**Kick-off memo: low-cost round robot vacuum cleaner**

Buyers in small flats want daily dust, crumbs and hair gone without paying for mapping, mopping or a docking station. We will build a plain round robot vacuum cleaner for them, mainly for hard floors. Plan for 50,000 a year. The works cost, packed, should stay under 25 dollars.

What it must do:

- Run under furniture with a 70 mm gap and between chair legs 400 mm apart, measured over everything that sticks out.
- Weigh no more than 1.5 kg empty.
- Drive at 0.25 m/s or more, and climb mat edges and door strips 3 mm high.
- Give 800 Pa of suction.
- Hold at least 0.2 litre of dirt, weighing up to 100 g. The owner empties it without tools.
- Reach dirt at the skirting board while running 15 mm away from it.
- Detect a stair edge in whichever direction it drives, and take a bump into furniture at full speed without damage.
- Run 1.1 hours on a charge at about 12 W, from a 7.4 V battery supply.
- Recharge within 4 hours from our stock adapter: 12 V, 1 A, barrel plug 5.5 x 2.1 mm.

Surroundings: dry rooms with fine dust, long hair and loose threads. Hair must not get into bearings or gears. The battery must meet IEC 62133, and a blocked drive must not overheat anything.

Service: our repair desk must be able to change the battery, a drive wheel or a worn sweeping part with one ordinary screwdriver, without opening the electronics.

The choice of layout, materials, processes and suppliers is open. Where a feature costs money and no target above asks for it, leave it out and tell me what we lose.

## Design

**What the targets ask of the drives**

Laden, the robot weighs 1.3 + 0.1 = 1.4 kg, or 13.7 N. I plan for about a sixth of that on a front caster, which leaves 5.7 N on each drive wheel. To climb a 3 mm edge, a 42 mm wheel needs 5.7 N x 21 mm x 0.515 = 0.062 N m. It also needs a grip of about 0.6 on the edge.

The battery must give 12 W x 1.1 h = 13.2 Wh.

**Body size**

A 300 mm body with side brushes measures 336 mm across the bristles. A 340 mm body would also pass the chair legs. But dome, chassis and deck, an estimated 620 g, would grow by 28 %, and the robot would reach 1.47 kg with hardly any margin left. I stay at 300 mm and 62 mm high.

**Suction mouth instead of a roller**

A driven roller lifts more from carpet, but it needs another motor, gearbox, bearings and a cover that opens for hair. For hard floors at 25 dollars I choose an open mouth, 76 x 13 mm. A rubber lip behind it gathers the dirt, and its three blades fold back over a sill.

The mouth narrows into a flue of 50 x 6.5 mm = 325 mm². At 2 to 3 litres a second, air rises there at 6 to 9 m/s and carries crumbs over the chimney into the bin. A rubber flap keeps them in when the fan stops.

**The bin lifts out from above**

A rear drawer would have to pass the fan, and its seals would slide. Lifted straight up, the bin only squeezes two foam rings. The dirty side is about 128 x 52 x 37 mm less 20 cm³ for the chimney, or 0.23 litre.

The dome is the only cover over the bin and its lid. Three magnets draw with 17 N each on steel discs in the deck, and two rings under the crown hold the bin down. The foam pushes up with about 5 N against 51 N.

Lifting the dome at its rear rim takes about 22 N. That is more than the robot weighs, so a ledge at the rear lets a thumb hold the base down.

**Wheel motors behind the bin**

A motor in line with the axle would end 45 mm from the centre. The bin would shrink from 132 to less than 90 mm wide and hold less than 0.15 litre. So the motor lies behind, and a flat gearbox 15 mm thick runs forward to the wheel.

The ratio is 44/9 x 44/10 x 28/10 = 60.2. At 8,000 rpm the wheel turns at 133 rpm, or 0.29 m/s. The motor's 2.2 mN m gives 0.09 N m at 70 % efficiency, against the 0.062 needed. With one compound gear fewer the ratio would be 13.7 and the torque only about 0.024 N m.

The driver chops the current at 0.5 A, which limits the wheel to 0.14 N m. The axle gear's teeth then carry 0.14 / 0.007 = 20 N, or about 29 MPa, roughly half of what acetal yields at.

The steel axle runs in two sintered bronze bushes. Their neck reaches into the hollow hub, so the wheel's mid-plane lies at the outer bush's flange and hardly bends the axle.

Two wheels and a caster always stand on the floor, so I leave out springs; we lose the grip that they keep when the body rides up on something. I leave out encoders too; a motion sensor holds the heading, but the distance driven goes unmeasured.

**Side brushes and caster**

The brushes use the same pinion and compound gear as the wheels. Their ratio of 21.5 gives 185 rpm and 0.015 N m, or 0.3 N at the bristle tips. A shunt reports a jam. Felt rings keep hair from the posts.

The caster is a nylon roller in an acetal fork with 9 mm of trail. Its 3 mm steel stem turns in a sleeve 12 mm long.

**Fan**

The impeller is 52 mm across and turns at 14,000 rpm, a tip speed of 38 m/s. Density times tip speed squared is 1,740 Pa, so 800 Pa asks for a little under half of that. Moving 2.5 l/s at 800 Pa is 2 W of air, and 2.7 mN m at that speed is 4 W at the shaft. A 6 W brushless motor with its own driver and ball bearings covers it.

**Sensing without a bumper**

A moving bumper adds a large moulding, springs, switches and a gap that collects hair. I use fixed sensors in the rim: an ultrasonic pair and three infrared pairs. The motion sensor feels whatever they miss.

The ultrasonic receiver's barrel stands 4 mm proud and meets furniture first when the robot runs into it head-on. The bump carries 0.5 x 1.4 x 0.29² = 0.059 J. Stopped within an assumed 0.84 mm, that peaks at 140 N. Five ribs behind the holder lead it into the front cliff sensor's well.

Three more infrared pairs look down. The front one stands 36 mm ahead of the trailing caster's contact, so the robot must brake at 0.29² / 0.072 = 1.2 m/s² or more. The side ones stand 24 mm outside the wheels but only 10 mm ahead of the axle, so the corner of a landing gives little warning. They must move forward, as stopping within 10 mm takes 0.29² / 0.02 = 4.2 m/s². There the 16 tufts of each brush would hide the floor from them, so the brushes need fewer, with gaps to look through; how far and how many has to be worked out together.

**Battery, boards and leads**

Two 18650 cells in series hold 7.4 V x 2.5 Ah = 18.5 Wh. The pack is bought with its protection board and lies ahead of the axle to load the caster. The charger gives it 0.83 A, so 2.5 Ah takes 3 hours plus the taper, about 3.8 in all.

The main board lies flat over the pack, and a small board at the rear carries jack, charger, lamp and main switch. The load fuse is 3.5 A, above the 3.2 A peak.

Fourteen moulded hooks and two fences keep the leads clear of the bin's well and the deck's towers. A lead's plug for the main board fits only sockets there of its own pin-out; the two wheels share one, as do brushes and fan, and the six infrared sensors. No lead touches the dome or the bin.

**Making 50,000 a year**

At this volume nearly every structural piece is injection moulded in ABS, with walls of 2 mm on dome and chassis and 1.6 mm on pockets and well. Draft is mostly 0.7 degrees. Hooks and sensor slots are formed where the mould halves close on each other at 3 degrees, so they need no slides.

Gears are moulded acetal. The nine-tooth pinion is hobbed brass: only about 0.8 mm stands between root and bore, and it must stay tight on a plain 2 mm shaft. Tyre and lip are pressed rubber. Gaskets, flap and felt are die cut. Cost also decides that both wheel units share their pieces and that one holder serves all six infrared sensors.

Motors, cells, transducers, bushes, pins, magnets, filter paper, bristle tufts, plugs and screws are bought.

**Assembly and service**

1. Close the gearboxes and weld the fan.
2. Fit sensors, caster, inlet, brush units, fan and boards to the chassis.
3. Fit wheel units and pack from below, and lay the leads.
4. Put the start key on its switch and close the deck over it with six screws from below.
5. Fit the brushes, the bin and the dome.

Each wheel unit and the pack come out after two cover screws, with slack in the lead to unplug them. A brush comes off with one, and the rubber lip with its frame after two.

**Check against the brief**

- Height 70 mm: met, 62.4 mm on the stretched tyres.
- Gap 400 mm: met, 336 mm over the bristles.
- Mass 1.5 kg: met on the estimate of 1.3 kg.
- Speed 0.25 m/s: met at 7.4 V, with 0.29 m/s. At 6.4 V about 0.29 x 6.4 / 7.4 = 0.25 m/s is left, with no margin for the motor's load. Below that speed the robot would be too slow, so the controller must end the run at the voltage where a loaded robot reaches it, and the run time left has to be tested.
- 3 mm edges: torque met; grip to be tested. The lowest hard part apart from wheels and roller, the caster fork, clears the floor by 4.5 mm.
- Suction 800 Pa: to be tested, also at 6.4 V. If the fan slows with the voltage, 800 Pa asks there for 0.61 of density times tip speed squared; should it fall short, the impeller must be larger or faster.
- Dirt 0.2 litre and 100 g, emptied without tools: met, 0.23 litre.
- Skirting at 15 mm: met, the bristles reach 18 mm past the side. In a square corner they stop about 60 mm short.
- Stairs: missed. Forwards, the corner of a landing gives too little warning until the side sensors have moved and the brushes have fewer tufts; the braking is then to be tested. Backwards, there is no sensor, so the robot may back up only a short way. It needs an infrared pair looking down behind each wheel, far enough back to stop in time, at the cost of two more leads and sockets. Their place, the room for the sockets and the leads' way past the wheels have to be worked out.
- Bump: to be tested. The barrel's axis lies 3.5 mm above the ribs' tops, so the holder also tries to tip, with 140 N x 3.5 mm = 0.49 N m or more. Whether its wings and the ribs behind them bear that has to be worked out.
- 7.4 V, 12 W and 1.1 hours: not shown yet. The run takes 71 % of the nominal 18.5 Wh, but the charge that the stop near 6.4 V leaves unused has to be measured. With cells of 2 Ah the run would take 89 %, and an aged pack would fall short.
- Recharge in 4 hours from the stock adapter: to be tested. The cells of 2.5 Ah take about 3.8 hours, against about 3 with those of 2 Ah, and the taper in both is a guess.
- IEC 62133 and blocked drives: to be tested.
- Hair and fine dust: not met yet. Only the brushes have felt; the wheels' bushes and the caster's pin have no seal, and cooling air enters unfiltered through slots and the hooks' mould openings in the floor. Shields for the first, and a filter on the slots and covers on the openings for the second, are still to be designed and tested.
- Service with one screwdriver: met. The brushes have the same 2.6 mm screws as the covers; 2.2 mm screws could come with a smaller cross recess.
- 25 dollars: not costed. Before release it needs prices for bought parts, moulding, assembly and packing. The missing roller, bumper, springs and encoders, and the shared gears, serve it.

One more trade-off: pulled up by its front rim alone, the dome lets go at about 13 N, just under the laden weight. The robot should be carried by its base. Owners will grab the rim all the same, so the dome needs catches on the chassis that bear the laden robot from any side and open by hand. Their strength has to be worked out, and they will make the moulds dearer.

The model that follows doesn't yet have the moved side sensors, the brushes with fewer tufts, the rear sensors, the shields, filter and covers against hair and dust, or the dome's catches. I hold back its release until they are made.

design.py (build123d, millimetres) builds the pieces and their assembly, and ends with product, the parts list, where each made piece names the folder of its shop programs. Its other words: bodies: what moves as one, the first standing still; joins: how the copies of a body hold; joints: a tree, each at 0 in the pose drawn; after: joints that move first; holds_by: the pair that keeps a setting, or hand, or load; stops: copies that meet at the end of a range; couples: gears, screws, belts and cables; rolls: how it runs on the floor; cables: drawn only; order: each copy with the way it comes from, and how far; show: about six seconds of the product at work; comes_out: pulls right out; along: threaded on before the wire is fixed; in_place: wound, tied or threaded where it sits; limbs: a latch, tab or flap that bends as part of its piece; yearly: how many are made in a year; spec: the ratings, loads, sizes and flows of such a product; drives: what moves each axis; tools: tool points with their payload; tolerances: datums, sizes and fits that matter, by piece. Part 1 of 3:

FILE: design.py
"""Domed robot vacuum cleaner. It drives toward -y, and its own left is +x."""

import math
from collections import namedtuple

from build123d import *


# ---------------------------------------------------------------- Moulding and screws
DRAFT = 0.7  # on walls, ribs and bosses
WALL, THIN = 2, 1.6  # dome, chassis and deck; pockets, well and covers
BOSS_D, PILOT_D, CLEAR_D = 6, 2.05, 2.9  # for 2.6 tapping screws
SMALL_BOSS_D, SMALL_PILOT_D, SMALL_CLEAR_D = 4.6, 1.75, 2.4  # for 2.2 tapping screws
LEAD_IN = 0.3  # chamfer at bores and spigots
SHUT_OFF = 3  # the lean of a window's edges, where the halves of a mould close on each other
CORNER_R, SMALL_CORNER_R, ROOT_R = 0.8, 0.6, 0.5  # inside corners: about 0.4 of a wall, as much of a thin one, and at the roots of ribs

# ---------------------------------------------------------------- Dome
BODY_R, RIM_Z, TOP_Z = 150, 15, 62
CROWN_R, BLEND_R, SHOULDER_R = 700, 75, 15  # three tangent arcs, then the skirt
CROWN_SLOPE, BLEND_SLOPE, SKIRT_DRAFT = 9, 37.9, 2  # where each arc ends
NOTCH_W, NOTCH_H, NOTCH_LEAN, NOTCH_R, NOTCH_FLARE = 21, 10, 2.5, 7, 6
INNER_ANGLE, OUTER_ANGLE = 38, 74  # of the notches, from straight ahead
NOTCH_ANGLES = (-OUTER_ANGLE, -INNER_ANGLE, 0, INNER_ANGLE, OUTER_ANGLE)
REAR_NOTCH_W = 46  # for jack and main switch
KEY_AT, KEY_HOLE_D = (-31, -64), 10  # the start key lies flush in this hole
POST_R, POST_ANGLES, POST_D, POST_Z = 100, (0, 125, -125), 13, 46  # magnet posts
MAGNET_D, MAGNET_H, KEEPER_D, KEEPER_T = 10, 3, 12, 2  # each magnet draws with 17 N on a steel striker disc in the deck
PRESSER_D, PRESSER_WALL, PRESSER_GAP = 12, 1.2, 0.1  # two rings under the crown hold the bin down on its gaskets

# ---------------------------------------------------------------- Chassis and deck
BASE_R, BASE_Z, BASE_EDGE = 146.5, 8, 6
FLOOR_Z, SEAM_Z = BASE_Z + WALL, 26  # top of the floor; the deck sits on the wall at the seam
DECK_INSET = 3  # below the dome's outside
TOWER_R, TOWER_ANGLES, TOWER_D, TOWER_Z = 125, (30, 80.5, 140, -140, -80.5, -30), 10.4, 33  # deck screws
SOCKET_D, SOCKET_PLAY, TOWER_HOLE_D = BOSS_D + 0.2, 0.6, 3.2  # one socket on a tower locates the deck and a slot clocks it; the others have this much more room
RIB_T, RIB_H = 1.4, 6
VENT_AT, VENT_SLOTS = (-63, -50), 3  # cooling air in
BUZZER_AT, SOUND_HOLES = (-22, -55.6), 6  # holes in the deck let its sound out
LEDGE_W, LEDGE_Y, LEDGE_Z = 32, 156, 13  # a thumb on this ledge holds the base down while the dome is lifted
COVER_Z, COVER_LAP, CUP_D, CUP_SEAT_Z, COVER_BOSS_Z = BASE_Z - THIN, 3, 8, 8.7, 18.5  # covers underneath and their sunk screws

# ---------------------------------------------------------------- Gears: module 0.5, 20 degrees
MODULE, SHIFT, BACKLASH = 0.5, 0.4, 0.05  # pinions are shifted out, the wheels of 44 teeth in
PINION_TEETH, BIG_TEETH, SMALL_TEETH, AXLE_TEETH, BRUSH_TEETH = 9, 44, 10, 28, 44
PINION_W, BIG_W, SMALL_W = 4.5, 2.5, 4.5  # face widths
COMPOUND_W, END_PLAY = BIG_W + SMALL_W, 0.2
PIN_D, PIN_PRESS_D, PIN_RUN_D = 2, 1.99, 2.2  # gear pins and their holes
KNURL_OVER, KNURL_L = 0.04, 2.2
MOTOR_D, SHAFT_D, SHAFT_L, NOSE_D, MOTOR_HOLES = 24.4, 2, 6.6, 6.4, 17  # 24 mm can motors
PINION_GAP, TAB_AT = 1.9, (3.2, 8)  # from the motor's face to its pinion; its solder tabs
PINION_BORE_D, PINION_LEAD_IN = SHAFT_D - 0.02, 0.2  # a press fit on the motor's stock shaft
FIRST_MESH = MODULE * (PINION_TEETH + BIG_TEETH) / 2
SECOND_MESH = MODULE * (SMALL_TEETH + BIG_TEETH) / 2

# ---------------------------------------------------------------- Wheel unit: x from the axle to the motor, z outward from the motor's face
WHEEL_D, TRACK, AXLE_Y = 42, 200, 12
AXLE_Z = WHEEL_D / 2
WHEEL_Z0, WHEEL_Z1, DRUM_D, TREADS = 16.5, 30.5, 36, 30
TYRE_BORE, BEAD_W, BEAD_H = 35.2, 1.6, 0.8  # stretched on, the tyre grows to 42.7; a bead round the drum keeps it in line
WHEEL_MID = (WHEEL_Z0 + WHEEL_Z1) / 2
UNIT_X = TRACK / 2 - WHEEL_MID
SECOND_U = 9.7  # centres of the shifted pinion and the unshifted axle gear
FIRST_U = SECOND_U + SECOND_MESH
WHEEL_MOTOR_U, WHEEL_MOTOR_L = FIRST_U + FIRST_MESH, 31
CASE_U0, CASE_U1, CASE_V, CASE_SIDE, CASE_CORNER = -12.3, 49.3, AXLE_Z - BASE_Z, 1.2, 3.6
CASE_FLOOR, CASE_SEAM, CASE_TOP, CAP_EDGE = 1.5, 7.5, 15, 1.2  # the cap's edge is rounded up to its screws' heads
DOWEL_US, DOWEL_W, DOWEL_T, DOWEL_H, DOWEL_PLAY = (-5, 42), 5, 3, 1.4, 0.05  # lugs on the case, which key it to the pocket's roof and to the cover
FIRST_Z, SECOND_Z, WHEEL_PIN_L = 2.2, 5.9, 14
WHEEL_PINS = ((FIRST_U, 0.5), (SECOND_U, 2))  # place and inner end
AXLE_D, JOURNAL_D, AXLE_Z0, AXLE_Z1, AXLE_GEAR_W = 5, 4.96, 9, 27.7, 3.9
SQUARE_L, SQUARE_AF, AXLE_THREAD, AXLE_THREAD_L, AXLE_DRILL_D, AXLE_DRILL_L = 4.2, 4, 2.5, 6, 2.05, 7.5  # the square drives the wheel
BUSH_D, BUSH_L, BUSH_FLANGE_D, BUSH_FLANGE, NECK_Z = 8, 3, 10, 0.5, 23  # sintered bushes in the cap's neck
HUB_SEAT_Z, GUSSET_U, GUSSET_T = 29, 2.5, 1.5  # under the axle screw's head; gussets that stay the neck
POCKET_X0, POCKET_X1, POCKET_GAP, POCKET_Z = 37.7, 95, 0.5, 2 * AXLE_Z - BASE_Z  # the unit's pocket in the chassis
GATE_GAP = 1  # ahead of the unit, where the gates of its case and cap leave stubs
ARCH_X0, ARCH_X1, ARCH_R = 90, 109.6, 23.5
WHEEL_SCREWS = ((83, -10), (66, 71))  # of the left wheel's cover
MOTOR_Y = AXLE_Y + WHEEL_MOTOR_U
TAIL_X = UNIT_X - WHEEL_MOTOR_L
CASE_SCREWS = [(u, s * (CASE_V - CASE_CORNER)) for u in (CASE_U0 + CASE_CORNER, CASE_U1 - CASE_CORNER) for s in (1, -1)]

# ---------------------------------------------------------------- Side brush: x from the brush to its motor, z from the floor
BRUSH_AT, BRUSH_R, TUFTS = (116, -51), 52, 8  # of each kind: stiff and soft tufts stand in turn
STIFF_TUFT, SOFT_TUFT, STRAND_T = (15, 6), (37, 11), 0.6
TUFT_ROOT, ROOT_W, ROOT_H = 7.5, 1.6, 1.8
BRUSH_TURN = 20  # the gearbox points inward and ahead
IDLER_U = MODULE * (BRUSH_TEETH + SMALL_TEETH) / 2
BRUSH_MOTOR_U, BRUSH_MOTOR_L = IDLER_U + FIRST_MESH, 12.5
BOX_Z, HOLLOW_R, HOLLOW_SLOPE = 13, 12.3, 40  # the gearbox stands on a hollow of the floor, in which the hub runs clear of sills
BOX_R, BOX_SIDE, EAR_Z, EAR_SEAT_Z, BOX_SEAM, BOX_TOP, EAR_OUT = 13.3, 1.3, 21, 22.2, 23.5, 25, 16.5
IDLER_Z, BRUSH_GEAR_Z, BRUSH_GEAR_W, BRUSH_PIN_L = 15.6, 16, 3.3, 12
SPIGOT_D, SPIGOT_Z, POST_JOURNAL_D, STUB_D, HEX_AF, HEX_Z = 10, 12, 7, 3.2, 5.5, 8.6
BRUSH_HUB_D, BRUSH_HUB_Z0, BRUSH_HUB_Z1, COLLAR_D, BRUSH_CAP_T, BRUSH_SEAT_Z = 24, 6.6, 9.6, 9.4, 1.4, 7.4
SEAL_T, SEAL_GRIP = 1, 0.1  # the felt ring only wipes the collar
BOX_EARS = [(BRUSH_MOTOR_U / 2, EAR_OUT), (BRUSH_MOTOR_U / 2, -EAR_OUT), (BRUSH_MOTOR_U + EAR_OUT, 0)]

# ---------------------------------------------------------------- Caster
CASTER_Y, TRAIL, ROLLER_D, ROLLER_W, CASTER_PIN_L = -104, 9, 16, 12, 16
RECESS_D, RECESS_Z, SLEEVE_Z, FORK_R, FORK_Z = 36.4, 21, 33, 16.5, 18.4
STEM_D, STEM_L, STEM_KNURL_L, THRUST_D = 3, 18, 5, 4.6  # a thin steel stem in a long sleeve, and a small thrust face, let it swivel lightly
STEM_Z = SLEEVE_Z + END_PLAY - STEM_L

# ---------------------------------------------------------------- Air: inlet, bin, filter and fan
FLUE_Y, FLUE_W, FLUE_L = -20, 50, 6.5  # the fan's 2 to 3 litres a second rise in it at 6 to 9 m/s
INLET_Y, INLET_W, INLET_L, INLET_SCREW = -22.25, 76, 13, (80, -34.6)  # the mouth, which narrows into the flue
LIP_Y, LIP_W, LIP_WING, LIP_SWEEP = -12.5, 80, 26, 35  # front face of the rubber lip, and its two wings
LIP_T, LIP_TIP_Z, LIP_FOOT, LIP_SLIT, LIP_FOLD = 0.8, 0.1, 2.3, 1.2, 80
GASKET_T, GASKET_W = 3, 3.5  # soft PU foam, 5 kPa where it is squeezed by a third
BIN_X, BIN_Y0, BIN_Y1, BIN_CORNER, BIN_DRAFT, BIN_WALL = 66, -41, 30, 6, 1.5, 1.5  # at its rim
BIN_Z0, SHELF_Z, BIN_Z1, SHELF_R = 12, 38, 49.5, 24  # a shelf of the bin overhangs the fan
BIN_GATE_AT, GATE_HOLE_D = (0, 0), 8  # the stub of the bin's sprue stands free in a hole of the well's floor
LID_Z0, LID_GASKET_W, LID_GASKET_T = 50.5, 3, 1.5  # underside of the lid, and the foam that seals it on the rim
LID_Z, GRIP_Y, GRIP_Z, LID_RIB_Z, WELL_GAP = LID_Z0 + BIN_WALL, -9, 58.5, 56, 0.5
HINGE_X, HINGE_Z, KNUCKLE_R, HINGE_YS, EAR_W = -69.2, 47, 2.5, (-28, 6), 6  # the lid's two hinges
LID_PIN_L, EAR_RIB_Z, EAR_RIB_L = 14, 55, 60  # two ribs stay each ear, and their heels are the lid's stop
LATCH_Y, LATCH_W, LATCH_T, LATCH_PLAY, LATCH_SWING = -15, 13, 1.2, 0.2, 4.5  # the lid's latch
LUG_X, LUG_Z, LUG_PITCH, BARB, TAB_X = 68, 35.2, 5, 0.8, 74.5  # the ribs under which it catches, and its finger tab
FINGER_X, FINGER_Y0, FINGER_R, FINGER_ROOMS = 86, -38, 4, ((16, SHELF_Z - 0.2), (-4.5, 30))  # finger room beside the bin: rear end and floor of each step
CHIMNEY_Y0, CHIMNEY_Z = -35, 32  # its front, and the flap's seat
FLAP_T, FLAP_LIFT, PEG_XS, PEG_Y = 0.5, 45, (-18, 0, 18), -31
FILTER_Y, FILTER_T, FILTER_W, PLEATS = 13, 8, 121, 30
TAPE_W, TAPE_T, FILTER_GAP = 6, 1.5, 1  # foam tape round the filter, and the gap that it fills
FILTER_KEY, FILTER_KEY_AT, FILTER_POST_Z = 3, 6, 26  # a lug on the filter's clean face; put in back to front, it stands on a post
FILTER_H = BIN_Z1 - BIN_Z0 - BIN_WALL - 2 * FILTER_GAP
FAN_Y, IMPELLER_D, BLADES, EYE_D = 66, 52, 9, 24
FAN_MOTOR_D, FAN_MOTOR_L, FAN_SHAFT_L = 28, 11, 8
FAN_Z0, FAN_SEAM, FAN_WALL, FAN_EDGE = 22, 34.5, 1.5, 1.2  # volute; its rounded edge leaves a land on the exhaust duct
DISC_Z, BLADE_Z0, BLADE_Z1 = 25.6, 26.8, 32.8
SPIRAL_R, SPIRAL_STEP, TAIL_Y, TAIL_END = 27.5, 2.4, 16, -60
FAN_EARS, EXHAUST, GRILLE_SLOTS = ((27, 31), (-26, -26)), (-58.5, -27.5, 17.5, 34.5), 7  # from the fan's axis

# ---------------------------------------------------------------- Sensors: z is the way they look, from the holder's face
SONAR_D, SONAR_Z, SENDER_R, BARREL_D, BARREL_R = 10, 18.5, 149, 12.4, 154
RING_D, RING_H = 10.6, 0.9  # the raised ring at the barrel's mouth
SONAR_L, SONAR_RIM = 7, 1.3
HOLDER_R, HOLDER_W, HOLDER_H, HOLDER_L = 146.3, 16, 14, 8
HOLDER_Z = SEAM_Z - HOLDER_H / 2
WING_X, WING_W, WING_Z0, WING_Z1, WING_HOLE = 14, 10, -2.9, -4.4, 11.5
STOP_RIBS, STOP_PITCH = 5, 3.6  # behind the receiver's holder
EYE_X, WINDOW_T, SENSOR_BOARD_T = 4.4, 1, 1.2
PRISM_ANGLE, PRISM_W = 28, 4.6  # the cliff lenses turn both beams by 19 degrees, so that they cross on the floor
LENS_H, LENS_GATE_AT, LENS_TAB_D = WINDOW_T + PRISM_W * math.tan(math.radians(PRISM_ANGLE)), (EYE_X, 4), 1.8  # a tab beside the prism takes the gate
SENSOR_PADS = [(x, 4.5) for x in (-5.2, -2.3, 2.3)]
RIM_ANGLES = (-OUTER_ANGLE, INNER_ANGLE, OUTER_ANGLE)  # infrared; the other two notches hold the ultrasonic pair
CLIFF_R, CLIFF_ANGLES, CLIFF_Z = 131, (-91, 0, 91), 15  # ahead of the caster and outboard of each wheel, just clear of the brushes; top of their wells

# ---------------------------------------------------------------- Battery and boards
PACK_L, PACK_W, PACK_H, PACK_X, PACK_Y = 68, 37.6, 19, -5, -64.5  # two 18650 cells of the largest size, sleeved
BAY_X, BAY_Y, BAY_Z, BAY_SCREW_X, PAD_T = 39.7, 19.4, 28, 48.5, 1.5
BOARD_T, MAIN_AT, MAIN_W, MAIN_L = 1.6, (0, -71, 32), 128, 50
POST_STEP_Z = 22  # the board's posts are hollow from below up to here
MAIN_HOLES = [(x, y) for x in (-50, 50) for y in (-20, 20)]
Series = namedtuple("Series", "pitch side back mouth height")  # of a header with side entry, from its pins
PH, XH, PICOBLADE = Series(2, 1.95, 1.35, 6.25, 4.8), Series(2.5, 2.45, 3.9, 7.6, 6.1), Series(1.25, 1.5, 1.05, 4.45, 3.5)  # JST PH and XH, Molex PicoBlade
PLUG_PROUD = 2  # a plug stands so far out of its header
PLUG_KINDS = {  # series and ways; a lead fits only sockets that have its own pin-out
    "Two-way": (PH, 2), "Three-way": (PH, 3), "Four-way": (PH, 4), "Wheel": (XH, 2), "Sender": (PICOBLADE, 2), "Receiver": (PICOBLADE, 3)}
BATTERY_PITCH, BATTERY_PLUG_W, BATTERY_PLUG_H, BATTERY_PEG, BATTERY_MOUTH, BATTERY_END = 3, 12.65, 4.4, 4.3, 8.9, 16.5  # Molex Micro-Fit 3.0, side entry, from its pins
SIDE_X, WHEEL_PLUG_X, FRONT_Y, SONAR_PLUG_Y = MAIN_W / 2 - PH.mouth, MAIN_W / 2 - XH.mouth, PH.mouth - MAIN_L / 2, PICOBLADE.mouth - MAIN_L / 2
MAIN_PLUGS = {  # kind, place on the board and the turn of the mouth from +y
    "charger": ("Four-way", SIDE_X, 17, -90), "left wheel": ("Wheel", WHEEL_PLUG_X, 4.6, -90), "left brush": ("Two-way", SIDE_X, -4, -90),
    "fan": ("Two-way", -SIDE_X, 17, 90), "right wheel": ("Wheel", -WHEEL_PLUG_X, 4.6, 90), "right brush": ("Two-way", -SIDE_X, -4, 90),
    "right side eye": ("Three-way", -40, FRONT_Y, 180), "right cliff": ("Three-way", -30.5, FRONT_Y, 180), "sender": ("Sender", -21, SONAR_PLUG_Y, 180),
    "front cliff": ("Three-way", -11.5, FRONT_Y, 180), "receiver": ("Receiver", 11.5, SONAR_PLUG_Y, 180), "front eye": ("Three-way", 21, FRONT_Y, 180),
    "left cliff": ("Three-way", 30.5, FRONT_Y, 180), "left side eye": ("Three-way", 40, FRONT_Y, 180)}
BATTERY_PLUG_AT, PACK_SLOT_Y = (MAIN_W / 2 - BATTERY_MOUTH, -16, -90), -73.2  # on the main board; where its lead leaves the bay
TACT_H, TACT_STEM_D, KEY_TRAVEL, KEY_D = 17, 3.5, 0.3, 9.8
KEY_SHANK_D, KEY_SOCKET, KEY_HEAD_Z, KEY_RIB = 5.8, 6, 55.8, 6  # the key is a cap on the switch's stem
KEY_Z = MAIN_AT[2] + BOARD_T + TACT_H
KEY_WALL, KEY_FLANGE_D, KEY_FLANGE_T, KEY_LIFT = 1, 12.6, 1.2, 0.6  # its skirt, and the flange that lies so far under the deck's collar
KEY_COLLAR_D, KEY_COLLAR_Z0, KEY_COLLAR_Z1 = 14.6, 52.2, 54.4
CHARGE_AT, CHARGE_W, CHARGE_L = (0, 124, 25.5 + BOARD_T), 56, 34  # it hangs face down
CHARGE_HOLES = [(-23, 8), (23, 8)]
CHARGE_PLUGS = {"main": ("Four-way", PH.mouth - CHARGE_W / 2, -8, 90)}
JACK_AT, JACK_W, JACK_H, JACK_L = (10, 22), 9, 11, 14  # its mouth, on the board
JACK_LEGS = ((0, -13.7, 0), (0, -7.7, 0), (-4.7, -10.7, 90))  # slots, from the mouth
SWITCH_AT, SWITCH_TRAVEL, SWITCH_W, SWITCH_L, KNOB_W, KNOB_L = (-10, 12), 4, 13.8, 6.5, 5, 9  # EG1224
LAMP_AT, LAMP_D, LAMP_H, LAMP_REACH = (0, 13.4), 3, 6, 9.1  # the charge lamp looks out between jack and switch

# ---------------------------------------------------------------- Hooks for the leads
HOOK_W, HOOK_H, HOOK_L, HOOK_GAP = 4.4, 7, 3, 1.3  # room under a hook, and the gap by which the leads go in
CHANNEL_X, FENCE_X, FENCE_T, FENCE_Y0, FENCE_Y1 = 72, 68.6, 1.3, -41, 35  # the leads run beside the bin's well, behind a fence
HOOK_PAIRS = {  # the left one's place, and the turn of its leads from +y
    "channel front": (CHANNEL_X, -22, FLOOR_Z, 0), "channel rear": (CHANNEL_X, 12, FLOOR_Z, 0), "pocket": (66, 48, POCKET_Z + THIN, 0),
    "tower": (70, -98, FLOOR_Z, -90), "brush": (94, -90, FLOOR_Z, -55), "arch": (114, -24, FLOOR_Z, 0)}
CHARGER_HOOK, FAN_HOOK = (50, 96, FLOOR_Z), (-40, 71, FLOOR_Z)


# ================================================================ Sketches and features
def lean(height, angle=DRAFT):
    return abs(height) * math.tan(math.radians(angle))


def around(angle, r):
    """The place at radius r, so many degrees to the robot's left from straight ahead."""
    return r * math.sin(math.radians(angle)), -r * math.cos(math.radians(angle))


def polar(r, angle):
    return r * math.cos(math.radians(angle)), r * math.sin(math.radians(angle))


def both(*places):
    return [(side * x, y) for side in (1, -1) for x, y in places]


def panel(x0, x1, y0, y1, r=0.0):
    with BuildSketch() as sketch:
        with Locations(((x0 + x1) / 2, (y0 + y1) / 2)):
            RectangleRounded(abs(x1 - x0), abs(y1 - y0), r) if r else Rectangle(abs(x1 - x0), abs(y1 - y0))
    return sketch.sketch


def outline(points, r=0.0):
    with BuildSketch() as sketch:
        Polygon(*points, align=None)
        if r:
            fillet(sketch.vertices(), r)
    return sketch.sketch


def bar(start, end, width):
    """A strip with round ends from start to end."""
    with BuildSketch() as sketch:
        SlotCenterPoint((Vector(start) + Vector(end)) / 2, end, width)
    return sketch.sketch


def drafted(sketch, z0, z1, mode=Mode.ADD, draft=DRAFT, r=0.0):
    """Extrudes a sketch that lies at z0 to z1, narrowing on the way; r rounds its far end."""
    solid = extrude(sketch, abs(z1 - z0), taper=draft, mode=Mode.PRIVATE)
    if r:
        solid = solid.fillet(r, solid.faces().sort_by(Axis.Z)[-1].edges())
    add((solid if z1 > z0 else solid.mirror(Plane.XY)).moved(Pos(0, 0, z0)), mode=mode)


def straight(sketch, z0, z1, mode=Mode.ADD):
    drafted(sketch, z0, z1, mode, draft=0)


def pegs(places, d, z0, z1, mode=Mode.ADD, draft=DRAFT):
    """Round bosses or cored holes, d across at z0 and narrowing toward z1."""
    radii = (d / 2, d / 2 - lean(z1 - z0, draft))[::1 if z1 > z0 else -1]
    with Locations(*[(x, y, (z0 + z1) / 2) for x, y in places]):
        Cone(*radii, abs(z1 - z0), mode=mode) if draft else Cylinder(d / 2, abs(z1 - z0), mode=mode)


def holes(places, d, z0, z1, lead_in=0.0):
    """Plain holes from their mouth at z0 to z1."""
    pegs(places, d, z0, z1, Mode.SUBTRACT, draft=0)
    if lead_in:
        pegs(places, d + 2 * lead_in, z0, z0 + math.copysign(lead_in, z1 - z0), Mode.SUBTRACT, draft=45)


def pilots(places, d, z0, z1):
    """Cored holes for tapping screws, with a lead-in at their mouth z0."""
    pegs(places, d, z0, z1, Mode.SUBTRACT, draft=0.55)
    pegs(places, d + 2 * LEAD_IN, z0, z0 + math.copysign(LEAD_IN + 0.1, z1 - z0), Mode.SUBTRACT, draft=45)


def turned(points, mode=Mode.ADD):
    """Revolves a profile of (radius, z) points about z."""
    revolve(Plane.XZ * outline(points), Axis.Z, mode=mode)


def corners(part, inside=True):
    """The sharp edges of a part: those in its inside corners, or else those on its outside ones."""
    first, found = {}, ShapeList()
    for face in part.faces():
        for edge in face.edges():
            normal = face.normal_at(edge @ 0.5)
            other = first.setdefault(edge, normal)
            if normal.cross(edge % 0.5).dot(other) * (1 if inside else -1) > 0.2:
                found.append(edge)
    return found


def level(edges, z):
    """Those of the edges that lie at the height z."""
    return edges.filter_by(lambda edge: all(abs((edge @ t).Z - z) < 0.01 for t in (0, 0.5, 1)))


def rib(start, end, t, z0, z1, mode=Mode.ADD):
    """A rib with rounded roots. It stands at z0, and its foot is sunk into the wall."""
    with BuildPart(mode=Mode.PRIVATE) as body:
        straight(bar(start, end, t + 2 * ROOT_R + 0.2), z0 - ROOT_R, z0)
        drafted(bar(start, end, t), z0, z1)
        fillet(corners(body.part), ROOT_R)
    add(body.part, mode=mode)


CENTRE = [(0, 0)]


def gear_outline(teeth, shift):
    """Involute teeth, one of them on +x. Shifted pinions have their tips cut back."""
    pitch, pressure = MODULE * teeth / 2, math.radians(20)
    base, root, tip = pitch * math.cos(pressure), pitch - MODULE * (1.25 - shift), pitch + MODULE * (shift + (0.9 if shift > 0 else 1))
    thickness = MODULE * (math.pi / 2 + 2 * shift * math.tan(pressure)) - BACKLASH
    involute = lambda angle: math.tan(angle) - angle
    half = lambda r: math.degrees(thickness / (2 * pitch) + involute(pressure) - involute(math.acos(min(base / r, 1))))
    foot = base if base - root > 0.2 else root
    with BuildSketch() as sketch:
        with BuildLine():
            for k in range(teeth):
                at = 360 * k / teeth
                for way in (-1, 1):
                    ThreePointArc(*[polar(r, at + way * half(r)) for r in (foot, (foot + tip) / 2, tip)])
                    if foot > root:
                        Line(polar(root, at + way * half(root)), polar(foot, at + way * half(foot)))
                CenterArc((0, 0), tip, at - half(tip), 2 * half(tip))
                CenterArc((0, 0), root, at + half(root), 360 / teeth - 2 * half(root))
        make_face()
    return sketch.sketch


def in_mesh(turn, teeth, next_teeth):
    """The turn of the next gear along +x at which its gap meets this one's tooth."""
    return 180 + (180 - turn * teeth) / next_teeth


def rim_place(angle):
    return Rot(0, 0, angle) * Pos(0, -HOLDER_R, HOLDER_Z) * Rot(90, 0, 0)


def cliff_spot(angle):
    return Rot(0, 0, angle) * Pos(0, -CLIFF_R, 0)


def brush_place(side):
    return Pos(side * BRUSH_AT[0], BRUSH_AT[1], 0) * Rot(0, 0, 180 + BRUSH_TURN if side > 0 else -BRUSH_TURN)


def wheel_place(side):
    return Location(Plane((side * UNIT_X, AXLE_Y, AXLE_Z), x_dir=(0, 1, 0), z_dir=(side, 0, 0)))


def spots(place, points):
    """Where points (x, y) of a placed unit lie, seen from above."""
    return [tuple((place * Pos(x, y, 0)).position)[:2] for x, y in points]


MAIN_PLACE, CHARGE_PLACE, FAN_PLACE = Pos(MAIN_AT), Pos(CHARGE_AT) * Rot(0, 180, 0), Pos(0, FAN_Y, 0)
TOWERS = [around(angle, TOWER_R) for angle in TOWER_ANGLES]
LOCATING_TOWER, CLOCKING_TOWER = TOWERS[5], TOWERS[2]  # beside the start key, and across from it
POSTS = [around(angle, POST_R) for angle in POST_ANGLES]
BOARD_POSTS, CHARGE_POSTS = spots(MAIN_PLACE, MAIN_HOLES), spots(CHARGE_PLACE, CHARGE_HOLES)
BRUSH_BOSSES = [at for side in (1, -1) for at in spots(brush_place(side), BOX_EARS)]
FAN_BOSSES, BAY_SCREWS = spots(FAN_PLACE, FAN_EARS), both((BAY_SCREW_X, PACK_Y))
COVER_SCREWS = both(*WHEEL_SCREWS) + BAY_SCREWS + both(INLET_SCREW)
PRESSERS = [(0, FLUE_Y - 5), (0, FAN_Y)]
LIP_BLADES = [(Pos(0, LIP_Y, 0), LIP_W)] + [(Pos(side * LIP_W / 2, LIP_Y, 0) * Rot(0, 0, -side * LIP_SWEEP) * Pos(side * LIP_WING / 2, 0, 0), LIP_WING) for side in (1, -1)]
HOOKS = {(name, side): Pos(side * x, y, z) * Rot(0, 0, 90 - 90 * side + side * turn) for name, (x, y, z, turn) in HOOK_PAIRS.items() for side in (1, -1)}
HOOKS |= {("charger", 1): Pos(CHARGER_HOOK), ("fan", -1): Pos(FAN_HOOK) * Rot(0, 0, 90)}


# ================================================================ Dome, chassis and deck
def crown(inset, inside=None, z0=RIM_Z):
    """Half the section of the dome's form, so far inside its skin; with inside, the wall between the two."""
    centre = Vector(0, TOP_Z - CROWN_R)
    hip = centre + Vector(polar(CROWN_R - BLEND_R, 90 - CROWN_SLOPE))
    knee = hip + Vector(polar(BLEND_R - SHOULDER_R, 90 - BLEND_SLOPE))
    with BuildSketch() as sketch:
        for depth, mode in [(inset, Mode.ADD)] + [(inside, Mode.SUBTRACT)] * (inside is not None):
            with BuildLine():
                top = CenterArc(centre, CROWN_R - depth, 90, -CROWN_SLOPE)
                CenterArc(hip, BLEND_R - depth, 90 - CROWN_SLOPE, CROWN_SLOPE - BLEND_SLOPE)
                foot = CenterArc(knee, SHOULDER_R - depth, 90 - BLEND_SLOPE, SKIRT_DRAFT + BLEND_SLOPE - 90) @ 1
                Polyline(foot, (foot.X + lean(foot.Y, SKIRT_DRAFT), 0), (0, 0), top @ 0)
            make_face(mode=mode)
        add(panel(0, 2 * BODY_R, 0, z0), mode=Mode.SUBTRACT)
    return Plane.XZ * sketch.sketch


def notch(width):
    """An arch in the dome's skirt, on the side toward -y."""
    half, flare = width / 2, width / 2 + 2 * NOTCH_FLARE
    with BuildSketch() as sketch:
        right = [(flare, -2), (flare, -0.2), (half, -0.2), (half - NOTCH_LEAN, NOTCH_H)]
        Polygon(*right, *[(-x, z) for x, z in right[::-1]], align=None)
        fillet(sketch.vertices().group_by(Axis.Y)[-1], NOTCH_R)
        fillet([v for v in sketch.vertices() if abs(abs(v.X) - half) < 0.01], NOTCH_FLARE)
    return extrude(Plane.XZ.offset(BODY_R - 8) * sketch.sketch.moved(Pos(0, RIM_Z)), 10, mode=Mode.PRIVATE)


def dome_notches(mode):
    with Locations(*[Rot(0, 0, angle) for angle in NOTCH_ANGLES]):
        add(notch(NOTCH_W), mode=mode)
    with Locations(Rot(0, 0, 180)):  # Jack and switch
        add(notch(REAR_NOTCH_W), mode=mode)


def make_dome():
    with BuildPart() as dome:
        # Magnet posts
        pegs(POSTS, POST_D + 0.3, TOP_Z, POST_Z)
        chamfer(dome.edges().group_by(Axis.Z)[0], LEAD_IN)
        pegs(POSTS, MAGNET_D - 0.8, POST_Z, TOP_Z, Mode.SUBTRACT)
        holes(POSTS, MAGNET_D + 0.1, POST_Z, POST_Z + MAGNET_H, LEAD_IN)
        # Rings that bear on the bin's lid, one over each gasket
        pegs(PRESSERS, PRESSER_D + 0.2, TOP_Z, LID_Z + PRESSER_GAP)
        pegs(PRESSERS, PRESSER_D - 2 * PRESSER_WALL, LID_Z + PRESSER_GAP, TOP_Z, Mode.SUBTRACT)
        revolve(crown(WALL / 2), Axis.Z, mode=Mode.INTERSECT)
        revolve(crown(0, WALL), Axis.Z)
        chamfer(dome.edges().filter_by(GeomType.CIRCLE).group_by(Axis.Z)[0].sort_by(SortBy.RADIUS)[0], 0.5)
        dome_notches(Mode.SUBTRACT)
        holes([KEY_AT], KEY_HOLE_D, TOP_Z, POST_Z)
    return dome.part


def tub(inset, inside=None, top=SEAM_Z):
    """Half the section of the chassis' form, so far inside its skin; with inside, the wall between the two."""
    with BuildSketch() as sketch:
        for depth, mode in [(inset, Mode.ADD)] + [(inside, Mode.SUBTRACT)] * (inside is not None):
            radius = lambda z: BASE_R - depth + (z - SEAM_Z) * lean(1, 1)
            low = BASE_Z + depth
            with BuildLine():
                side = FilletPolyline((0, low), (radius(low), low), (radius(top), top), radius=BASE_EDGE - depth)
                Polyline(side @ 1, (0, top), (0, low))
            make_face(mode=mode)
    return Plane.XZ * sketch.sketch


def wheel_pocket(side, grow):
    """The room for a wheel unit, open to the floor and grown by so much."""
    x0, x1, x2 = POCKET_X0 - grow, UNIT_X - POCKET_GAP - grow, POCKET_X1 + grow
    y0, y1, y2 = AXLE_Y + CASE_U0 - GATE_GAP - grow, MOTOR_Y - CASE_V - grow, AXLE_Y + CASE_U1 + POCKET_GAP + grow
    r, splay = ARCH_R + grow - 0.1 * bool(grow), 3
    reach, spring = polar(r, splay)
    foot = reach + lean(AXLE_Z + spring - BASE_Z, splay)
    with BuildPart() as pocket:
        drafted(panel(side * (ARCH_X0 - grow), side * (ARCH_X1 + grow), AXLE_Y - 2 * r, AXLE_Y + 2 * r), BASE_Z, TOP_Z)
        with BuildSketch(Plane.YZ):
            with BuildLine():
                arch = ThreePointArc((AXLE_Y - reach, AXLE_Z + spring), (AXLE_Y, AXLE_Z + r), (AXLE_Y + reach, AXLE_Z + spring))
                Polyline(arch @ 1, (AXLE_Y + foot, BASE_Z), (AXLE_Y - foot, BASE_Z), arch @ 0)
            make_face()
        extrude(amount=BODY_R, both=True, mode=Mode.INTERSECT)
        fillet(corners(pocket.part, inside=False).filter_by_position(Axis.Z, BASE_Z + 1, TOP_Z), CORNER_R + grow)
        plan = [(x1, y0), (x2, y0), (x2, y2), (x0, y2), (x0, y1), (x1, y1)]
        drafted(outline([(side * x, y) for x, y in plan][::side], 1.5 + grow), BASE_Z, POCKET_Z + grow, r=CORNER_R + grow)
        if grow:
            fillet(corners(pocket.part), CORNER_R + THIN - grow)
    return pocket.part


def battery_bay(grow, mode):
    """The room for the pack, open to the floor and grown by so much."""
    drafted(panel(-BAY_X - grow, BAY_X + grow, PACK_Y - BAY_Y - grow, PACK_Y + BAY_Y + grow, 2 + grow), BASE_Z, BAY_Z + grow, mode, r=CORNER_R + grow)


def caster_recess(grow, mode):
    """The room in which the caster swivels, grown by so much."""
    with BuildSketch(mode=Mode.PRIVATE) as plan:
        with Locations((0, CASTER_Y)):
            Circle(RECESS_D / 2 + grow)
    drafted(plan.sketch, BASE_Z, RECESS_Z + grow, mode, r=CORNER_R + grow)


def wall_slots(mode):
    """Slots that are open to the top: rim sensors, jack, switch and lamp. That of the battery's lead is open to the floor too."""
    with Locations(*[Rot(0, 0, angle) for angle in NOTCH_ANGLES]):
        half = HOLDER_W / 2 + 0.1 + lean(HOLDER_H, SHUT_OFF)
        drafted(panel(-half, half, -BODY_R, 2.5 - HOLDER_R + 2), SEAM_Z, SEAM_Z - HOLDER_H, mode, SHUT_OFF)
    under = CHARGE_AT[2] - BOARD_T
    for x, width, z in ((-JACK_AT[0], JACK_W + 0.8, under - JACK_H - 0.3), (-SWITCH_AT[0], KNOB_W + SWITCH_TRAVEL + 1.2, under - 6),
                        (-LAMP_AT[0], LAMP_D + 0.6, under - LAMP_H - LAMP_D / 2 - 0.2)):
        drafted(panel(x - width / 2, x + width / 2, BASE_R - 5, BODY_R), SEAM_Z, z, mode)
    drafted(panel(BAY_X - 3, BAY_X + 6, PACK_SLOT_Y - 5.6, PACK_SLOT_Y + 5.6, 2), BAY_Z + THIN, BASE_Z, mode, SHUT_OFF)


def over_ledge(mode):
    """The room above the thumb ledge; the wall behind it is drafted the other way."""
    drafted(panel(-LEDGE_W / 2 - 1.5, LEDGE_W / 2 + 1.5, BASE_R - 5, LEDGE_Y + 2), SEAM_Z, LEDGE_Z, mode, SHUT_OFF)


def thumb_ledge():
    with BuildPart() as ledge:
        pegs(CENTRE, 2 * (BASE_R + 0.3), LEDGE_Z, SEAM_Z)
        over_ledge(Mode.INTERSECT)
        drafted(panel(-LEDGE_W / 2, LEDGE_W / 2, BASE_R - 12, LEDGE_Y, 6), LEDGE_Z, LEDGE_Z - WALL, draft=3)
        revolve(tub(WALL / 2), Axis.Z, mode=Mode.SUBTRACT)
    return ledge.part


def brush_hollows(grow, mode):
    """The hollows in which the brushes' hubs run, grown by so much. Their inside corners are rounded: the roof's below, the foot's above."""
    z0, z1, top = BASE_Z - 1 + grow, BOX_Z - WALL + grow, HOLLOW_R + 0.3 * grow
    with BuildPart(mode=Mode.PRIVATE) as hollow:
        pegs(CENTRE, 2 * (top + lean(z1 - z0, HOLLOW_SLOPE)), z0, z1, draft=HOLLOW_SLOPE)
        if grow == WALL:
            pegs(CENTRE, 2 * (top + lean(z1 - z0, HOLLOW_SLOPE) + 0.2), z0, FLOOR_Z, draft=0)
        fillet(corners(hollow.part) or level(hollow.edges(), z1), WALL)
    with Locations(*both(BRUSH_AT)):
        add(hollow.part, mode=mode)


def hook_windows(mode):
    """The windows in the floor through which the hooks for the leads are moulded."""
    with Locations(*HOOKS.values()):
        drafted(panel(-HOOK_W / 2 - 0.3, HOOK_W / 2 - HOOK_GAP + 0.7, -HOOK_L / 2 - 0.8, HOOK_L / 2 + 0.8), -WALL, HOOK_H, mode, SHUT_OFF)


def dowel_slots(side, z0, z1):
    """For the lugs of a wheel unit."""
    for u in DOWEL_US:
        x, y = UNIT_X + CASE_SEAM - DOWEL_T / 2, AXLE_Y + u
        with Locations((side * x, y)):
            straight(panel(-DOWEL_T / 2 - DOWEL_PLAY, DOWEL_T / 2 + DOWEL_PLAY, -DOWEL_W / 2 - DOWEL_PLAY, DOWEL_W / 2 + DOWEL_PLAY), z0, z1, Mode.SUBTRACT)


def make_chassis():
    mid, board_z = BASE_Z + WALL / 2, MAIN_AT[2]
    x0, x1, y0, y1 = EXHAUST
    with BuildPart() as ribs:
        # Ribs from the screw towers and wheel pockets to the wall
        for angle in TOWER_ANGLES:
            rib(around(angle, TOWER_R), around(angle, BODY_R), RIB_T, FLOOR_Z, FLOOR_Z + 2 * RIB_H)
        for side in (1, -1):
            for start, end in (((93, 61), (93, 116)), ((POCKET_X1 + 0.8, 44), (146, 44)), ((42, 110), (42, 143)), ((42, -80), (42, -143))):
                rib((side * start[0], start[1]), (side * end[0], end[1]), RIB_T, FLOOR_Z, FLOOR_Z + RIB_H * 0.6)
        # Hooked ribs behind the wings of each rim holder take its knocks into the wall
        face, inner, outer = 0.15 - HOLDER_R - WING_Z1, WING_X + 0.3, WING_X + 2.1
        hook = [(HOLDER_W / 2 + 1.5, face), (inner, face), (inner, -BODY_R), (outer, -BODY_R), (outer, face + 1.8), (HOLDER_W / 2 + 1.5, face + 1.8)]
        with Locations(*[Rot(0, 0, angle) for angle in NOTCH_ANGLES]):
            for side in (1, -1):
                drafted(outline([(side * x, y) for x, y in hook][::side]), mid, HOLDER_Z + WING_W / 2)
        # The receiver's barrel meets an obstacle first: short ribs in line with it lead the bump into the front cliff well
        with GridLocations(STOP_PITCH, 0, STOP_RIBS, 1):
            drafted(panel(-RIB_T / 2, RIB_T / 2, face, -CLIFF_R - HOLDER_H / 2 - 0.6), mid, CLIFF_Z)
        revolve(tub(WALL / 2), Axis.Z, mode=Mode.INTERSECT)
    with BuildPart() as chassis:
        revolve(tub(0, WALL), Axis.Z)
        # Pockets for wheel units, battery and caster, and the exhaust duct
        for side in (1, -1):
            add(wheel_pocket(side, THIN))
        battery_bay(THIN, Mode.ADD)
        caster_recess(THIN, Mode.ADD)
        pegs([(0, CASTER_Y)], STEM_D + 4, RECESS_Z, SLEEVE_Z)
        with Locations(FAN_PLACE):
            drafted(panel(x0 - THIN, x1 + THIN, y0 - THIN, y1 + THIN, 2.6), mid, FAN_Z0)
        roots = corners(chassis.part)
        fillet(level(roots, FLOOR_Z) + level(roots, RECESS_Z + THIN), WALL / 2)
        # Towers and bosses
        pegs(TOWERS, TOWER_D, mid, TOWER_Z + 1)
        pegs(BOARD_POSTS, BOSS_D + 2.4, mid, POST_STEP_Z + THIN)
        pegs(BOARD_POSTS, BOSS_D, POST_STEP_Z, board_z)
        pegs([KEY_AT], 3.5, BAY_Z + 1, board_z)
        pegs(CHARGE_POSTS, BOSS_D + 0.3, mid, CHARGE_AT[2] - BOARD_T)
        pegs(BRUSH_BOSSES, BOSS_D, mid, EAR_Z)
        pegs(FAN_BOSSES, BOSS_D + 0.3, mid, FAN_Z0)
        fillet(level(corners(chassis.part), FLOOR_Z), ROOT_R)
        pegs(COVER_SCREWS, CUP_D + 2.6, mid, FLOOR_Z + THIN)
        pegs(COVER_SCREWS, BOSS_D, FLOOR_Z, COVER_BOSS_Z)
        add(ribs.part)
        add(thumb_ledge())
        brush_hollows(WALL, Mode.ADD)
        # Fences and hooks that keep the leads from under the deck's well and off its towers
        for side in (1, -1):
            rib((side * FENCE_X, FENCE_Y0), (side * FENCE_X, FENCE_Y1), FENCE_T, FLOOR_Z, FLOOR_Z + HOOK_H - 1)
        with Locations(*HOOKS.values()):
            drafted(panel(-HOOK_W / 2 - 1.8, HOOK_W / 2 - HOOK_GAP, -HOOK_L / 2, HOOK_L / 2), -1, HOOK_H + THIN)
            drafted(panel(HOOK_W / 2, HOOK_W / 2 + 1.5, -HOOK_L / 2, HOOK_L / 2), -1, HOOK_H + THIN)
        # A well with boss and peg for each cliff sensor, and a baffle between its lenses
        with Locations(*[cliff_spot(angle) for angle in CLIFF_ANGLES]):
            x, y = HOLDER_W / 2 + 0.15, HOLDER_H / 2 + 0.15
            drafted(panel(-x - 1.3, x + 1.3, -y - 1.3, y + 1.3, 2), mid, CLIFF_Z)
            pegs([(WING_HOLE, 0)], SMALL_BOSS_D + 0.6, mid, CLIFF_Z)
            drafted(panel(-WING_HOLE - 1.6, -x - 0.5, -1.3, 1.3, 0.5), mid, CLIFF_Z)
            pegs([(-WING_HOLE, 0)], SMALL_CLEAR_D - 0.2, CLIFF_Z, CLIFF_Z + 2)
            drafted(panel(-x - lean(5), x + lean(5), -y - lean(5), y + lean(5), 0.5), CLIFF_Z, FLOOR_Z, Mode.SUBTRACT)
            straight(panel(-x + 0.5, x - 0.5, -y + 0.5, y - 0.5, 1), BASE_Z, FLOOR_Z, Mode.SUBTRACT)
            drafted(panel(-0.55, 0.55, -y - 0.6, y + 0.6), BASE_Z, CLIFF_Z + WING_Z0 - 0.1)
            pilots([(WING_HOLE, 0)], SMALL_PILOT_D, CLIFF_Z, mid + 0.2)
        # The exhaust's passage and grille, the inlet and the vent
        with Locations(FAN_PLACE):
            drafted(panel(x0, x1, y0, y1, 1), FAN_Z0, FLOOR_Z, Mode.SUBTRACT)
            with Locations(((x0 + x1) / 2, (y0 + y1) / 2)), GridLocations(4.4, 0, GRILLE_SLOTS, 1):
                straight(panel(-1.5, 1.5, -8, 8, 1.2), BASE_Z, FLOOR_Z, Mode.SUBTRACT)
        straight(inlet_spigot(0.15), BASE_Z, FLOOR_Z, Mode.SUBTRACT)
        straight(lip_foot(0.2), BASE_Z, BASE_Z + LIP_T, Mode.SUBTRACT)
        with Locations(VENT_AT), GridLocations(3.6, 0, VENT_SLOTS, 1):
            straight(panel(-0.9, 0.9, -6, 6, 0.8), BASE_Z, FLOOR_Z, Mode.SUBTRACT)
        # Everything that is cored from underneath
        for side in (1, -1):
            add(wheel_pocket(side, 0), mode=Mode.SUBTRACT)
            dowel_slots(side, POCKET_Z, POCKET_Z + THIN)
        brush_hollows(0, Mode.SUBTRACT)
        hook_windows(Mode.SUBTRACT)
        battery_bay(0, Mode.SUBTRACT)
        caster_recess(0, Mode.SUBTRACT)
        holes([(0, CASTER_Y)], STEM_D + 0.15, RECESS_Z, SLEEVE_Z)
        pegs(TOWERS, TOWER_D - 2 * THIN, BASE_Z, TOWER_Z - WALL, Mode.SUBTRACT)
        pegs(BOARD_POSTS, BOSS_D - 0.8, BASE_Z, POST_STEP_Z, Mode.SUBTRACT)
        holes(COVER_SCREWS, CUP_D + 0.3, BASE_Z, FLOOR_Z, LEAD_IN)
        pilots(COVER_SCREWS, PILOT_D, FLOOR_Z, COVER_BOSS_Z - 1.2)
        # Holes and slots from above
        holes([LOCATING_TOWER], SOCKET_D, TOWER_Z + 1, TOWER_Z, LEAD_IN)
        holes([at for at in TOWERS if at not in (LOCATING_TOWER, CLOCKING_TOWER)], SOCKET_D + SOCKET_PLAY, TOWER_Z + 1, TOWER_Z, LEAD_IN)
        along = (Vector(CLOCKING_TOWER) - Vector(LOCATING_TOWER)).normalized() * SOCKET_PLAY / 2
        with Locations(CLOCKING_TOWER):
            straight(bar(-along, along, SOCKET_D), TOWER_Z, TOWER_Z + 1, Mode.SUBTRACT)
            drafted(bar(-along, along, SOCKET_D + 2 * LEAD_IN), TOWER_Z + 1, TOWER_Z + 0.5, Mode.SUBTRACT, draft=45)
        holes(TOWERS, TOWER_HOLE_D, TOWER_Z, TOWER_Z - WALL)
        pilots(BOARD_POSTS, PILOT_D, board_z, POST_STEP_Z + THIN)
        pilots(CHARGE_POSTS, PILOT_D, CHARGE_AT[2] - BOARD_T, FLOOR_Z)
        pilots(BRUSH_BOSSES, PILOT_D, EAR_Z, FLOOR_Z)
        pilots(FAN_BOSSES, PILOT_D, FAN_Z0, FLOOR_Z)
        holes(both(BRUSH_AT), SPIGOT_D + 0.2, BOX_Z, BOX_Z - WALL, LEAD_IN)
        holes(both((TAIL_X - 2, MOTOR_Y)), 8.5, POCKET_Z + THIN, POCKET_Z)
        wall_slots(Mode.SUBTRACT)
    return chassis.part


def bin_steps(grow, top, main_z, shelf_z, r):
    """The bin's chamber and its shelf, grown by so much, from top down to their floors, which are rounded by r."""
    g = grow + (top - BIN_Z1) * lean(1, BIN_DRAFT)
    drafted(panel(-BIN_X - g, BIN_X + g, BIN_Y0 - g, BIN_Y1 + g, BIN_CORNER + g), top, main_z, draft=BIN_DRAFT, r=r)
    drafted(bar((0, 0), (0, FAN_Y), 2 * (SHELF_R + g)), top, shelf_z, draft=BIN_DRAFT, r=r)


def bin_form(inset):
    """The bin's form, so far inside its skin."""
    with BuildPart() as form:
        bin_steps(-inset, BIN_Z1, BIN_Z0 + inset, SHELF_Z + inset, CORNER_R + BIN_WALL - inset)
        fillet(corners(form.part), CORNER_R + inset)
    return form.part

def bin_well(grow):
    """The well in the deck, grown by so much, with a room of two steps for fingers, hinges and latch at each end of the bin."""
    (rear, ledge), (step, floor) = [(y + grow, z - grow) for y, z in FINGER_ROOMS]
    rise, front, x = lean(TOP_Z - floor, BIN_DRAFT), FINGER_Y0 - grow, FINGER_X + grow
    section = [(front, TOP_Z), (front + rise, floor), (step - rise, floor), (step - lean(TOP_Z - ledge, BIN_DRAFT), ledge), (rear - lean(TOP_Z - ledge, BIN_DRAFT), ledge), (rear, TOP_Z)]
    with BuildPart() as fingers:
        with BuildSketch(Plane.YZ) as profile:
            Polygon(*section, align=None)
            fillet(profile.vertices().sort_by_distance((*section[3], 0))[0], CORNER_R + THIN - grow)
            fillet([v for v in profile.vertices() if any((v.center() - Vector(p)).length < 0.01 for p in section[1:5])], FINGER_R + grow)
        extrude(amount=x, both=True)
        drafted(panel(-x, x, -BODY_R, BODY_R), TOP_Z, floor - 1, Mode.INTERSECT, BIN_DRAFT)
        fillet(corners(fingers.part, inside=False).filter_by_position(Axis.Z, 0, TOP_Z - 1), FINGER_R - 1 + grow)
    with BuildPart() as well:
        bin_steps(WELL_GAP + grow, TOP_Z, BIN_Z0 - grow, ledge, CORNER_R + grow)
        add(fingers.part)
        fillet(corners(well.part), CORNER_R + THIN - grow)
    return well.part


def make_deck():
    """Inner cover with the bin's well"""
    cup_z = POST_Z - KEEPER_T
    with BuildPart() as deck:
        add(bin_well(THIN))
        pegs(TOWERS, BOSS_D + 0.7, TOP_Z, TOWER_Z)
        pegs(POSTS, POST_D + 0.9 + 2 * THIN, TOP_Z, cup_z - THIN)
        revolve(crown(DECK_INSET + WALL / 2, z0=1), Axis.Z, mode=Mode.INTERSECT)
        revolve(crown(DECK_INSET, DECK_INSET + WALL, SEAM_Z), Axis.Z)
        fillet(corners(deck.part), CORNER_R)
        pilots(TOWERS, PILOT_D, TOWER_Z, TOP_Z)
        add(bin_well(0), mode=Mode.SUBTRACT)
        straight(inlet_gasket_outline(1), BIN_Z0 - THIN, BIN_Z0, Mode.SUBTRACT)
        holes([BIN_GATE_AT], GATE_HOLE_D, BIN_Z0, BIN_Z0 - THIN)
        holes([(0, FAN_Y)], EYE_D + 18, SHELF_Z, FINGER_ROOMS[0][1] - THIN)
        # Cups for the dome's posts, each with a seat for its keeper
        pegs(POSTS, POST_D + 0.9, TOP_Z, POST_Z - 0.4, Mode.SUBTRACT)
        pegs(POSTS, KEEPER_D + 0.2, POST_Z, cup_z, Mode.SUBTRACT)
        # The collar that traps the key's flange, with the bore and the slot that clocks it
        pegs([KEY_AT], KEY_COLLAR_D, KEY_COLLAR_Z1, KEY_COLLAR_Z0)
        holes([KEY_AT], KEY_D + 0.7, KEY_COLLAR_Z0, TOP_Z, LEAD_IN)
        with Locations(KEY_AT):
            straight(panel(-1.1, 1.1, 0, KEY_RIB + 0.3), KEY_COLLAR_Z0, TOP_Z, Mode.SUBTRACT)
        with Locations(BUZZER_AT):
            holes(CENTRE + [polar(3.6, 360 * k / SOUND_HOLES) for k in range(SOUND_HOLES)], 2, TOP_Z, KEY_Z)
    return deck.part


def screw_cups(places):
    """Cups in a cover that sink its screws' heads and locate it in the chassis."""
    pegs(places, CUP_D, BASE_Z, FLOOR_Z, draft=3)
    pegs(places, CUP_D - 2.4, COVER_Z, CUP_SEAT_Z, Mode.SUBTRACT)
    holes(places, CLEAR_D, CUP_SEAT_Z, FLOOR_Z)


def wheel_cover(side):
    (_, ay), (bx, by), lap = *WHEEL_SCREWS, COVER_LAP
    inner, face, y0, y1 = UNIT_X - POCKET_GAP - lap, UNIT_X + CASE_TOP, MOTOR_Y - CASE_V, AXLE_Y + CASE_U1 + POCKET_GAP
    plan = [(inner, ay - 7), (face - 0.5, ay - 7), (face - 0.5, y0), (POCKET_X1 + lap, y0), (POCKET_X1 + lap, y1 + lap), (bx + 7, y1 + lap), (bx + 7, by + 7),
            (bx - 7, by + 7), (bx - 7, y1 + lap), (POCKET_X0 - lap, y1 + lap), (POCKET_X0 - lap, y0 - lap), (inner, y0 - lap)]
    with BuildPart() as cover:
        drafted(outline([(side * x, y) for x, y in plan][::side], 3), BASE_Z, COVER_Z, draft=2)
        for y in (y0 + 0.2, y1 - 0.2 - RIB_T):
            drafted(panel(side * (POCKET_X0 + 2), side * inner, y, y + RIB_T), BASE_Z, BASE_Z + 2.5, draft=3)
        dowel_slots(side, COVER_Z, BASE_Z)
        screw_cups([(side * x, y) for x, y in WHEEL_SCREWS])
    return cover.part


def make_left_wheel_cover():
    """Clamps the wheel unit in its pocket"""
    return wheel_cover(1)


def make_right_wheel_cover():
    """The mirror image of the left one"""
    with BuildPart() as cover:
        add(wheel_cover(1).mirror(Plane.YZ))
    return cover.part


def make_battery_cover():
    """With a lip that enters the bay and a rib that keeps the pack from its plug"""
    with BuildPart() as cover:
        drafted(panel(-BAY_SCREW_X - 7, BAY_SCREW_X + 7, PACK_Y - BAY_Y - 1.5, PACK_Y + BAY_Y + 2.5, 6), BASE_Z, COVER_Z, draft=2)
        for way in (1, -1):
            drafted(panel(-30, 26, PACK_Y + way * (BAY_Y - 0.2), PACK_Y + way * (BAY_Y - 0.2 - RIB_T)), BASE_Z, BASE_Z + 2, draft=3)
        end = PACK_X + PACK_L / 2 + 0.2
        drafted(panel(end, end + RIB_T, PACK_Y - 14, PACK_Y + 14), BASE_Z, BASE_Z + 3, draft=3)
        screw_cups(BAY_SCREWS)
    return cover.part


# ================================================================ Inlet, bin and filter
def flue(grow):
    return panel(-FLUE_W / 2 - grow, FLUE_W / 2 + grow, FLUE_Y - FLUE_L / 2 - grow, FLUE_Y + FLUE_L / 2 + grow, 2 + grow)


def inlet_spigot(grow):
    return panel(1 - INLET_W / 2 - grow, INLET_W / 2 - 1 + grow, INLET_Y - INLET_L / 2 + 0.4 - grow, LIP_Y - LIP_FOOT - 0.3 + grow, 3 + grow)


def inlet_gasket_outline(grow):
    x = INLET_W / 2 - 0.5 + GASKET_W + grow
    return panel(-x, x, CHIMNEY_Y0 + 1 - GASKET_W - grow, LIP_Y - LIP_FOOT + GASKET_W + grow, 2 + GASKET_W + grow)


def lip_line(behind, longer=0.0):
    """Knee and wing tip on the left, of a line so far behind the lip's front face."""
    tip = LIP_BLADES[1][0] * Pos(LIP_WING / 2 + longer, behind, 0)
    return [(LIP_W / 2 + lean(1, LIP_SWEEP / 2) * behind, LIP_Y + behind), tuple(tip.position)[:2]]


def mirrored(half):
    return half + [(-x, y) for x, y in half[::-1]]


def lip_foot(grow):
    return outline(mirrored(lip_line(-LIP_FOOT - grow, grow) + lip_line(LIP_T + grow, grow)[::-1]))


def make_inlet_frame():
    """Suction mouth, a funnel that runs up to the bin's flue; its rear edge stands before the lip"""
    (x, y), (knee, tip), half = INLET_SCREW, lip_line(0), CUP_D / 2 + 2.4
    with BuildPart() as frame:
        drafted(outline(mirrored([(x + half, y - half), (x + half, tip[1]), tip, knee]), 3), BASE_Z, COVER_Z, draft=2)
        drafted(inlet_spigot(0), BASE_Z, FLOOR_Z, draft=3)
        drafted(flue(1.2), FLOOR_Z, BIN_Z0 - 0.3, draft=3)
        with BuildSketch(Plane.XY.offset(COVER_Z)):
            add(panel(-INLET_W / 2, INLET_W / 2, INLET_Y - INLET_L / 2, INLET_Y + INLET_L / 2, 3))
        with BuildSketch(Plane.XY.offset(FLOOR_Z - 1)):
            add(flue(0))
        loft(ruled=True, mode=Mode.SUBTRACT)
        straight(flue(0), FLOOR_Z - 1, BIN_Z0, Mode.SUBTRACT)
        screw_cups(both(INLET_SCREW))
    return frame.part


def make_trailing_strip():
    """Rubber lip that gathers dirt behind the mouth. Its three blades fold back over a sill; its foot is trapped between frame and chassis"""
    with BuildPart() as strip:
        straight(lip_foot(0), BASE_Z, BASE_Z + LIP_T)
        for place, length in LIP_BLADES:
            with Locations(place):
                straight(panel((LIP_SLIT - length) / 2, (length - LIP_SLIT) / 2, 0, LIP_T), BASE_Z, LIP_TIP_Z)
    return strip.part


def make_inlet_gasket():
    """Between the chassis and the bin's chimney"""
    with BuildPart() as gasket:
        straight(inlet_gasket_outline(0), 0, GASKET_T)
        straight(inlet_gasket_outline(-GASKET_W), 0, GASKET_T, Mode.SUBTRACT)
    return gasket.part


def washer(bore, outside, thickness):
    with BuildPart() as ring:
        pegs(CENTRE, outside, 0, thickness, draft=0)
        holes(CENTRE, bore, 0, thickness)
    return ring.part


def make_battery_pad():
    """Under the bay's roof; it keeps the pack from rattling"""
    with BuildPart() as pad:
        straight(panel(-25, 25, -8, 8, 2), 0, PAD_T)
    return pad.part


def make_fan_gasket():
    """Between the fan's eye and the bin's shelf"""
    return washer(EYE_D + 5, EYE_D + 5 + 2 * GASKET_W, GASKET_T)


def chimney(inset, mode):
    x, y = FLUE_W / 2 + 0.3 + BIN_WALL - inset, FLUE_Y + FLUE_L / 2 + 0.3 + BIN_WALL - inset
    drafted(panel(-x, x, CHIMNEY_Y0 + inset, y, 3.8 - inset), BIN_Z0, CHIMNEY_Z - inset, mode, BIN_DRAFT)


def knuckle(y, width, top):
    """A hinge's knuckle at y, round below the pin and square up to top."""
    with BuildPart() as block:
        drafted(panel(HINGE_X - KNUCKLE_R - 1, -BIN_X + 1, y - width / 2, y + width / 2), top, HINGE_Z - KNUCKLE_R - 1)
        with BuildSketch(Plane.XZ):
            with Locations((HINGE_X, HINGE_Z)):
                Circle(KNUCKLE_R)
            add(panel(HINGE_X - KNUCKLE_R, HINGE_X + KNUCKLE_R, HINGE_Z, top))
        extrude(amount=BIN_X, both=True, mode=Mode.INTERSECT)
    return block.part


def hinge_bore(d):
    with Locations((HINGE_X, 0, HINGE_Z)):
        Cylinder(d / 2, 2 * BIN_X, rotation=(90, 0, 0), mode=Mode.SUBTRACT)
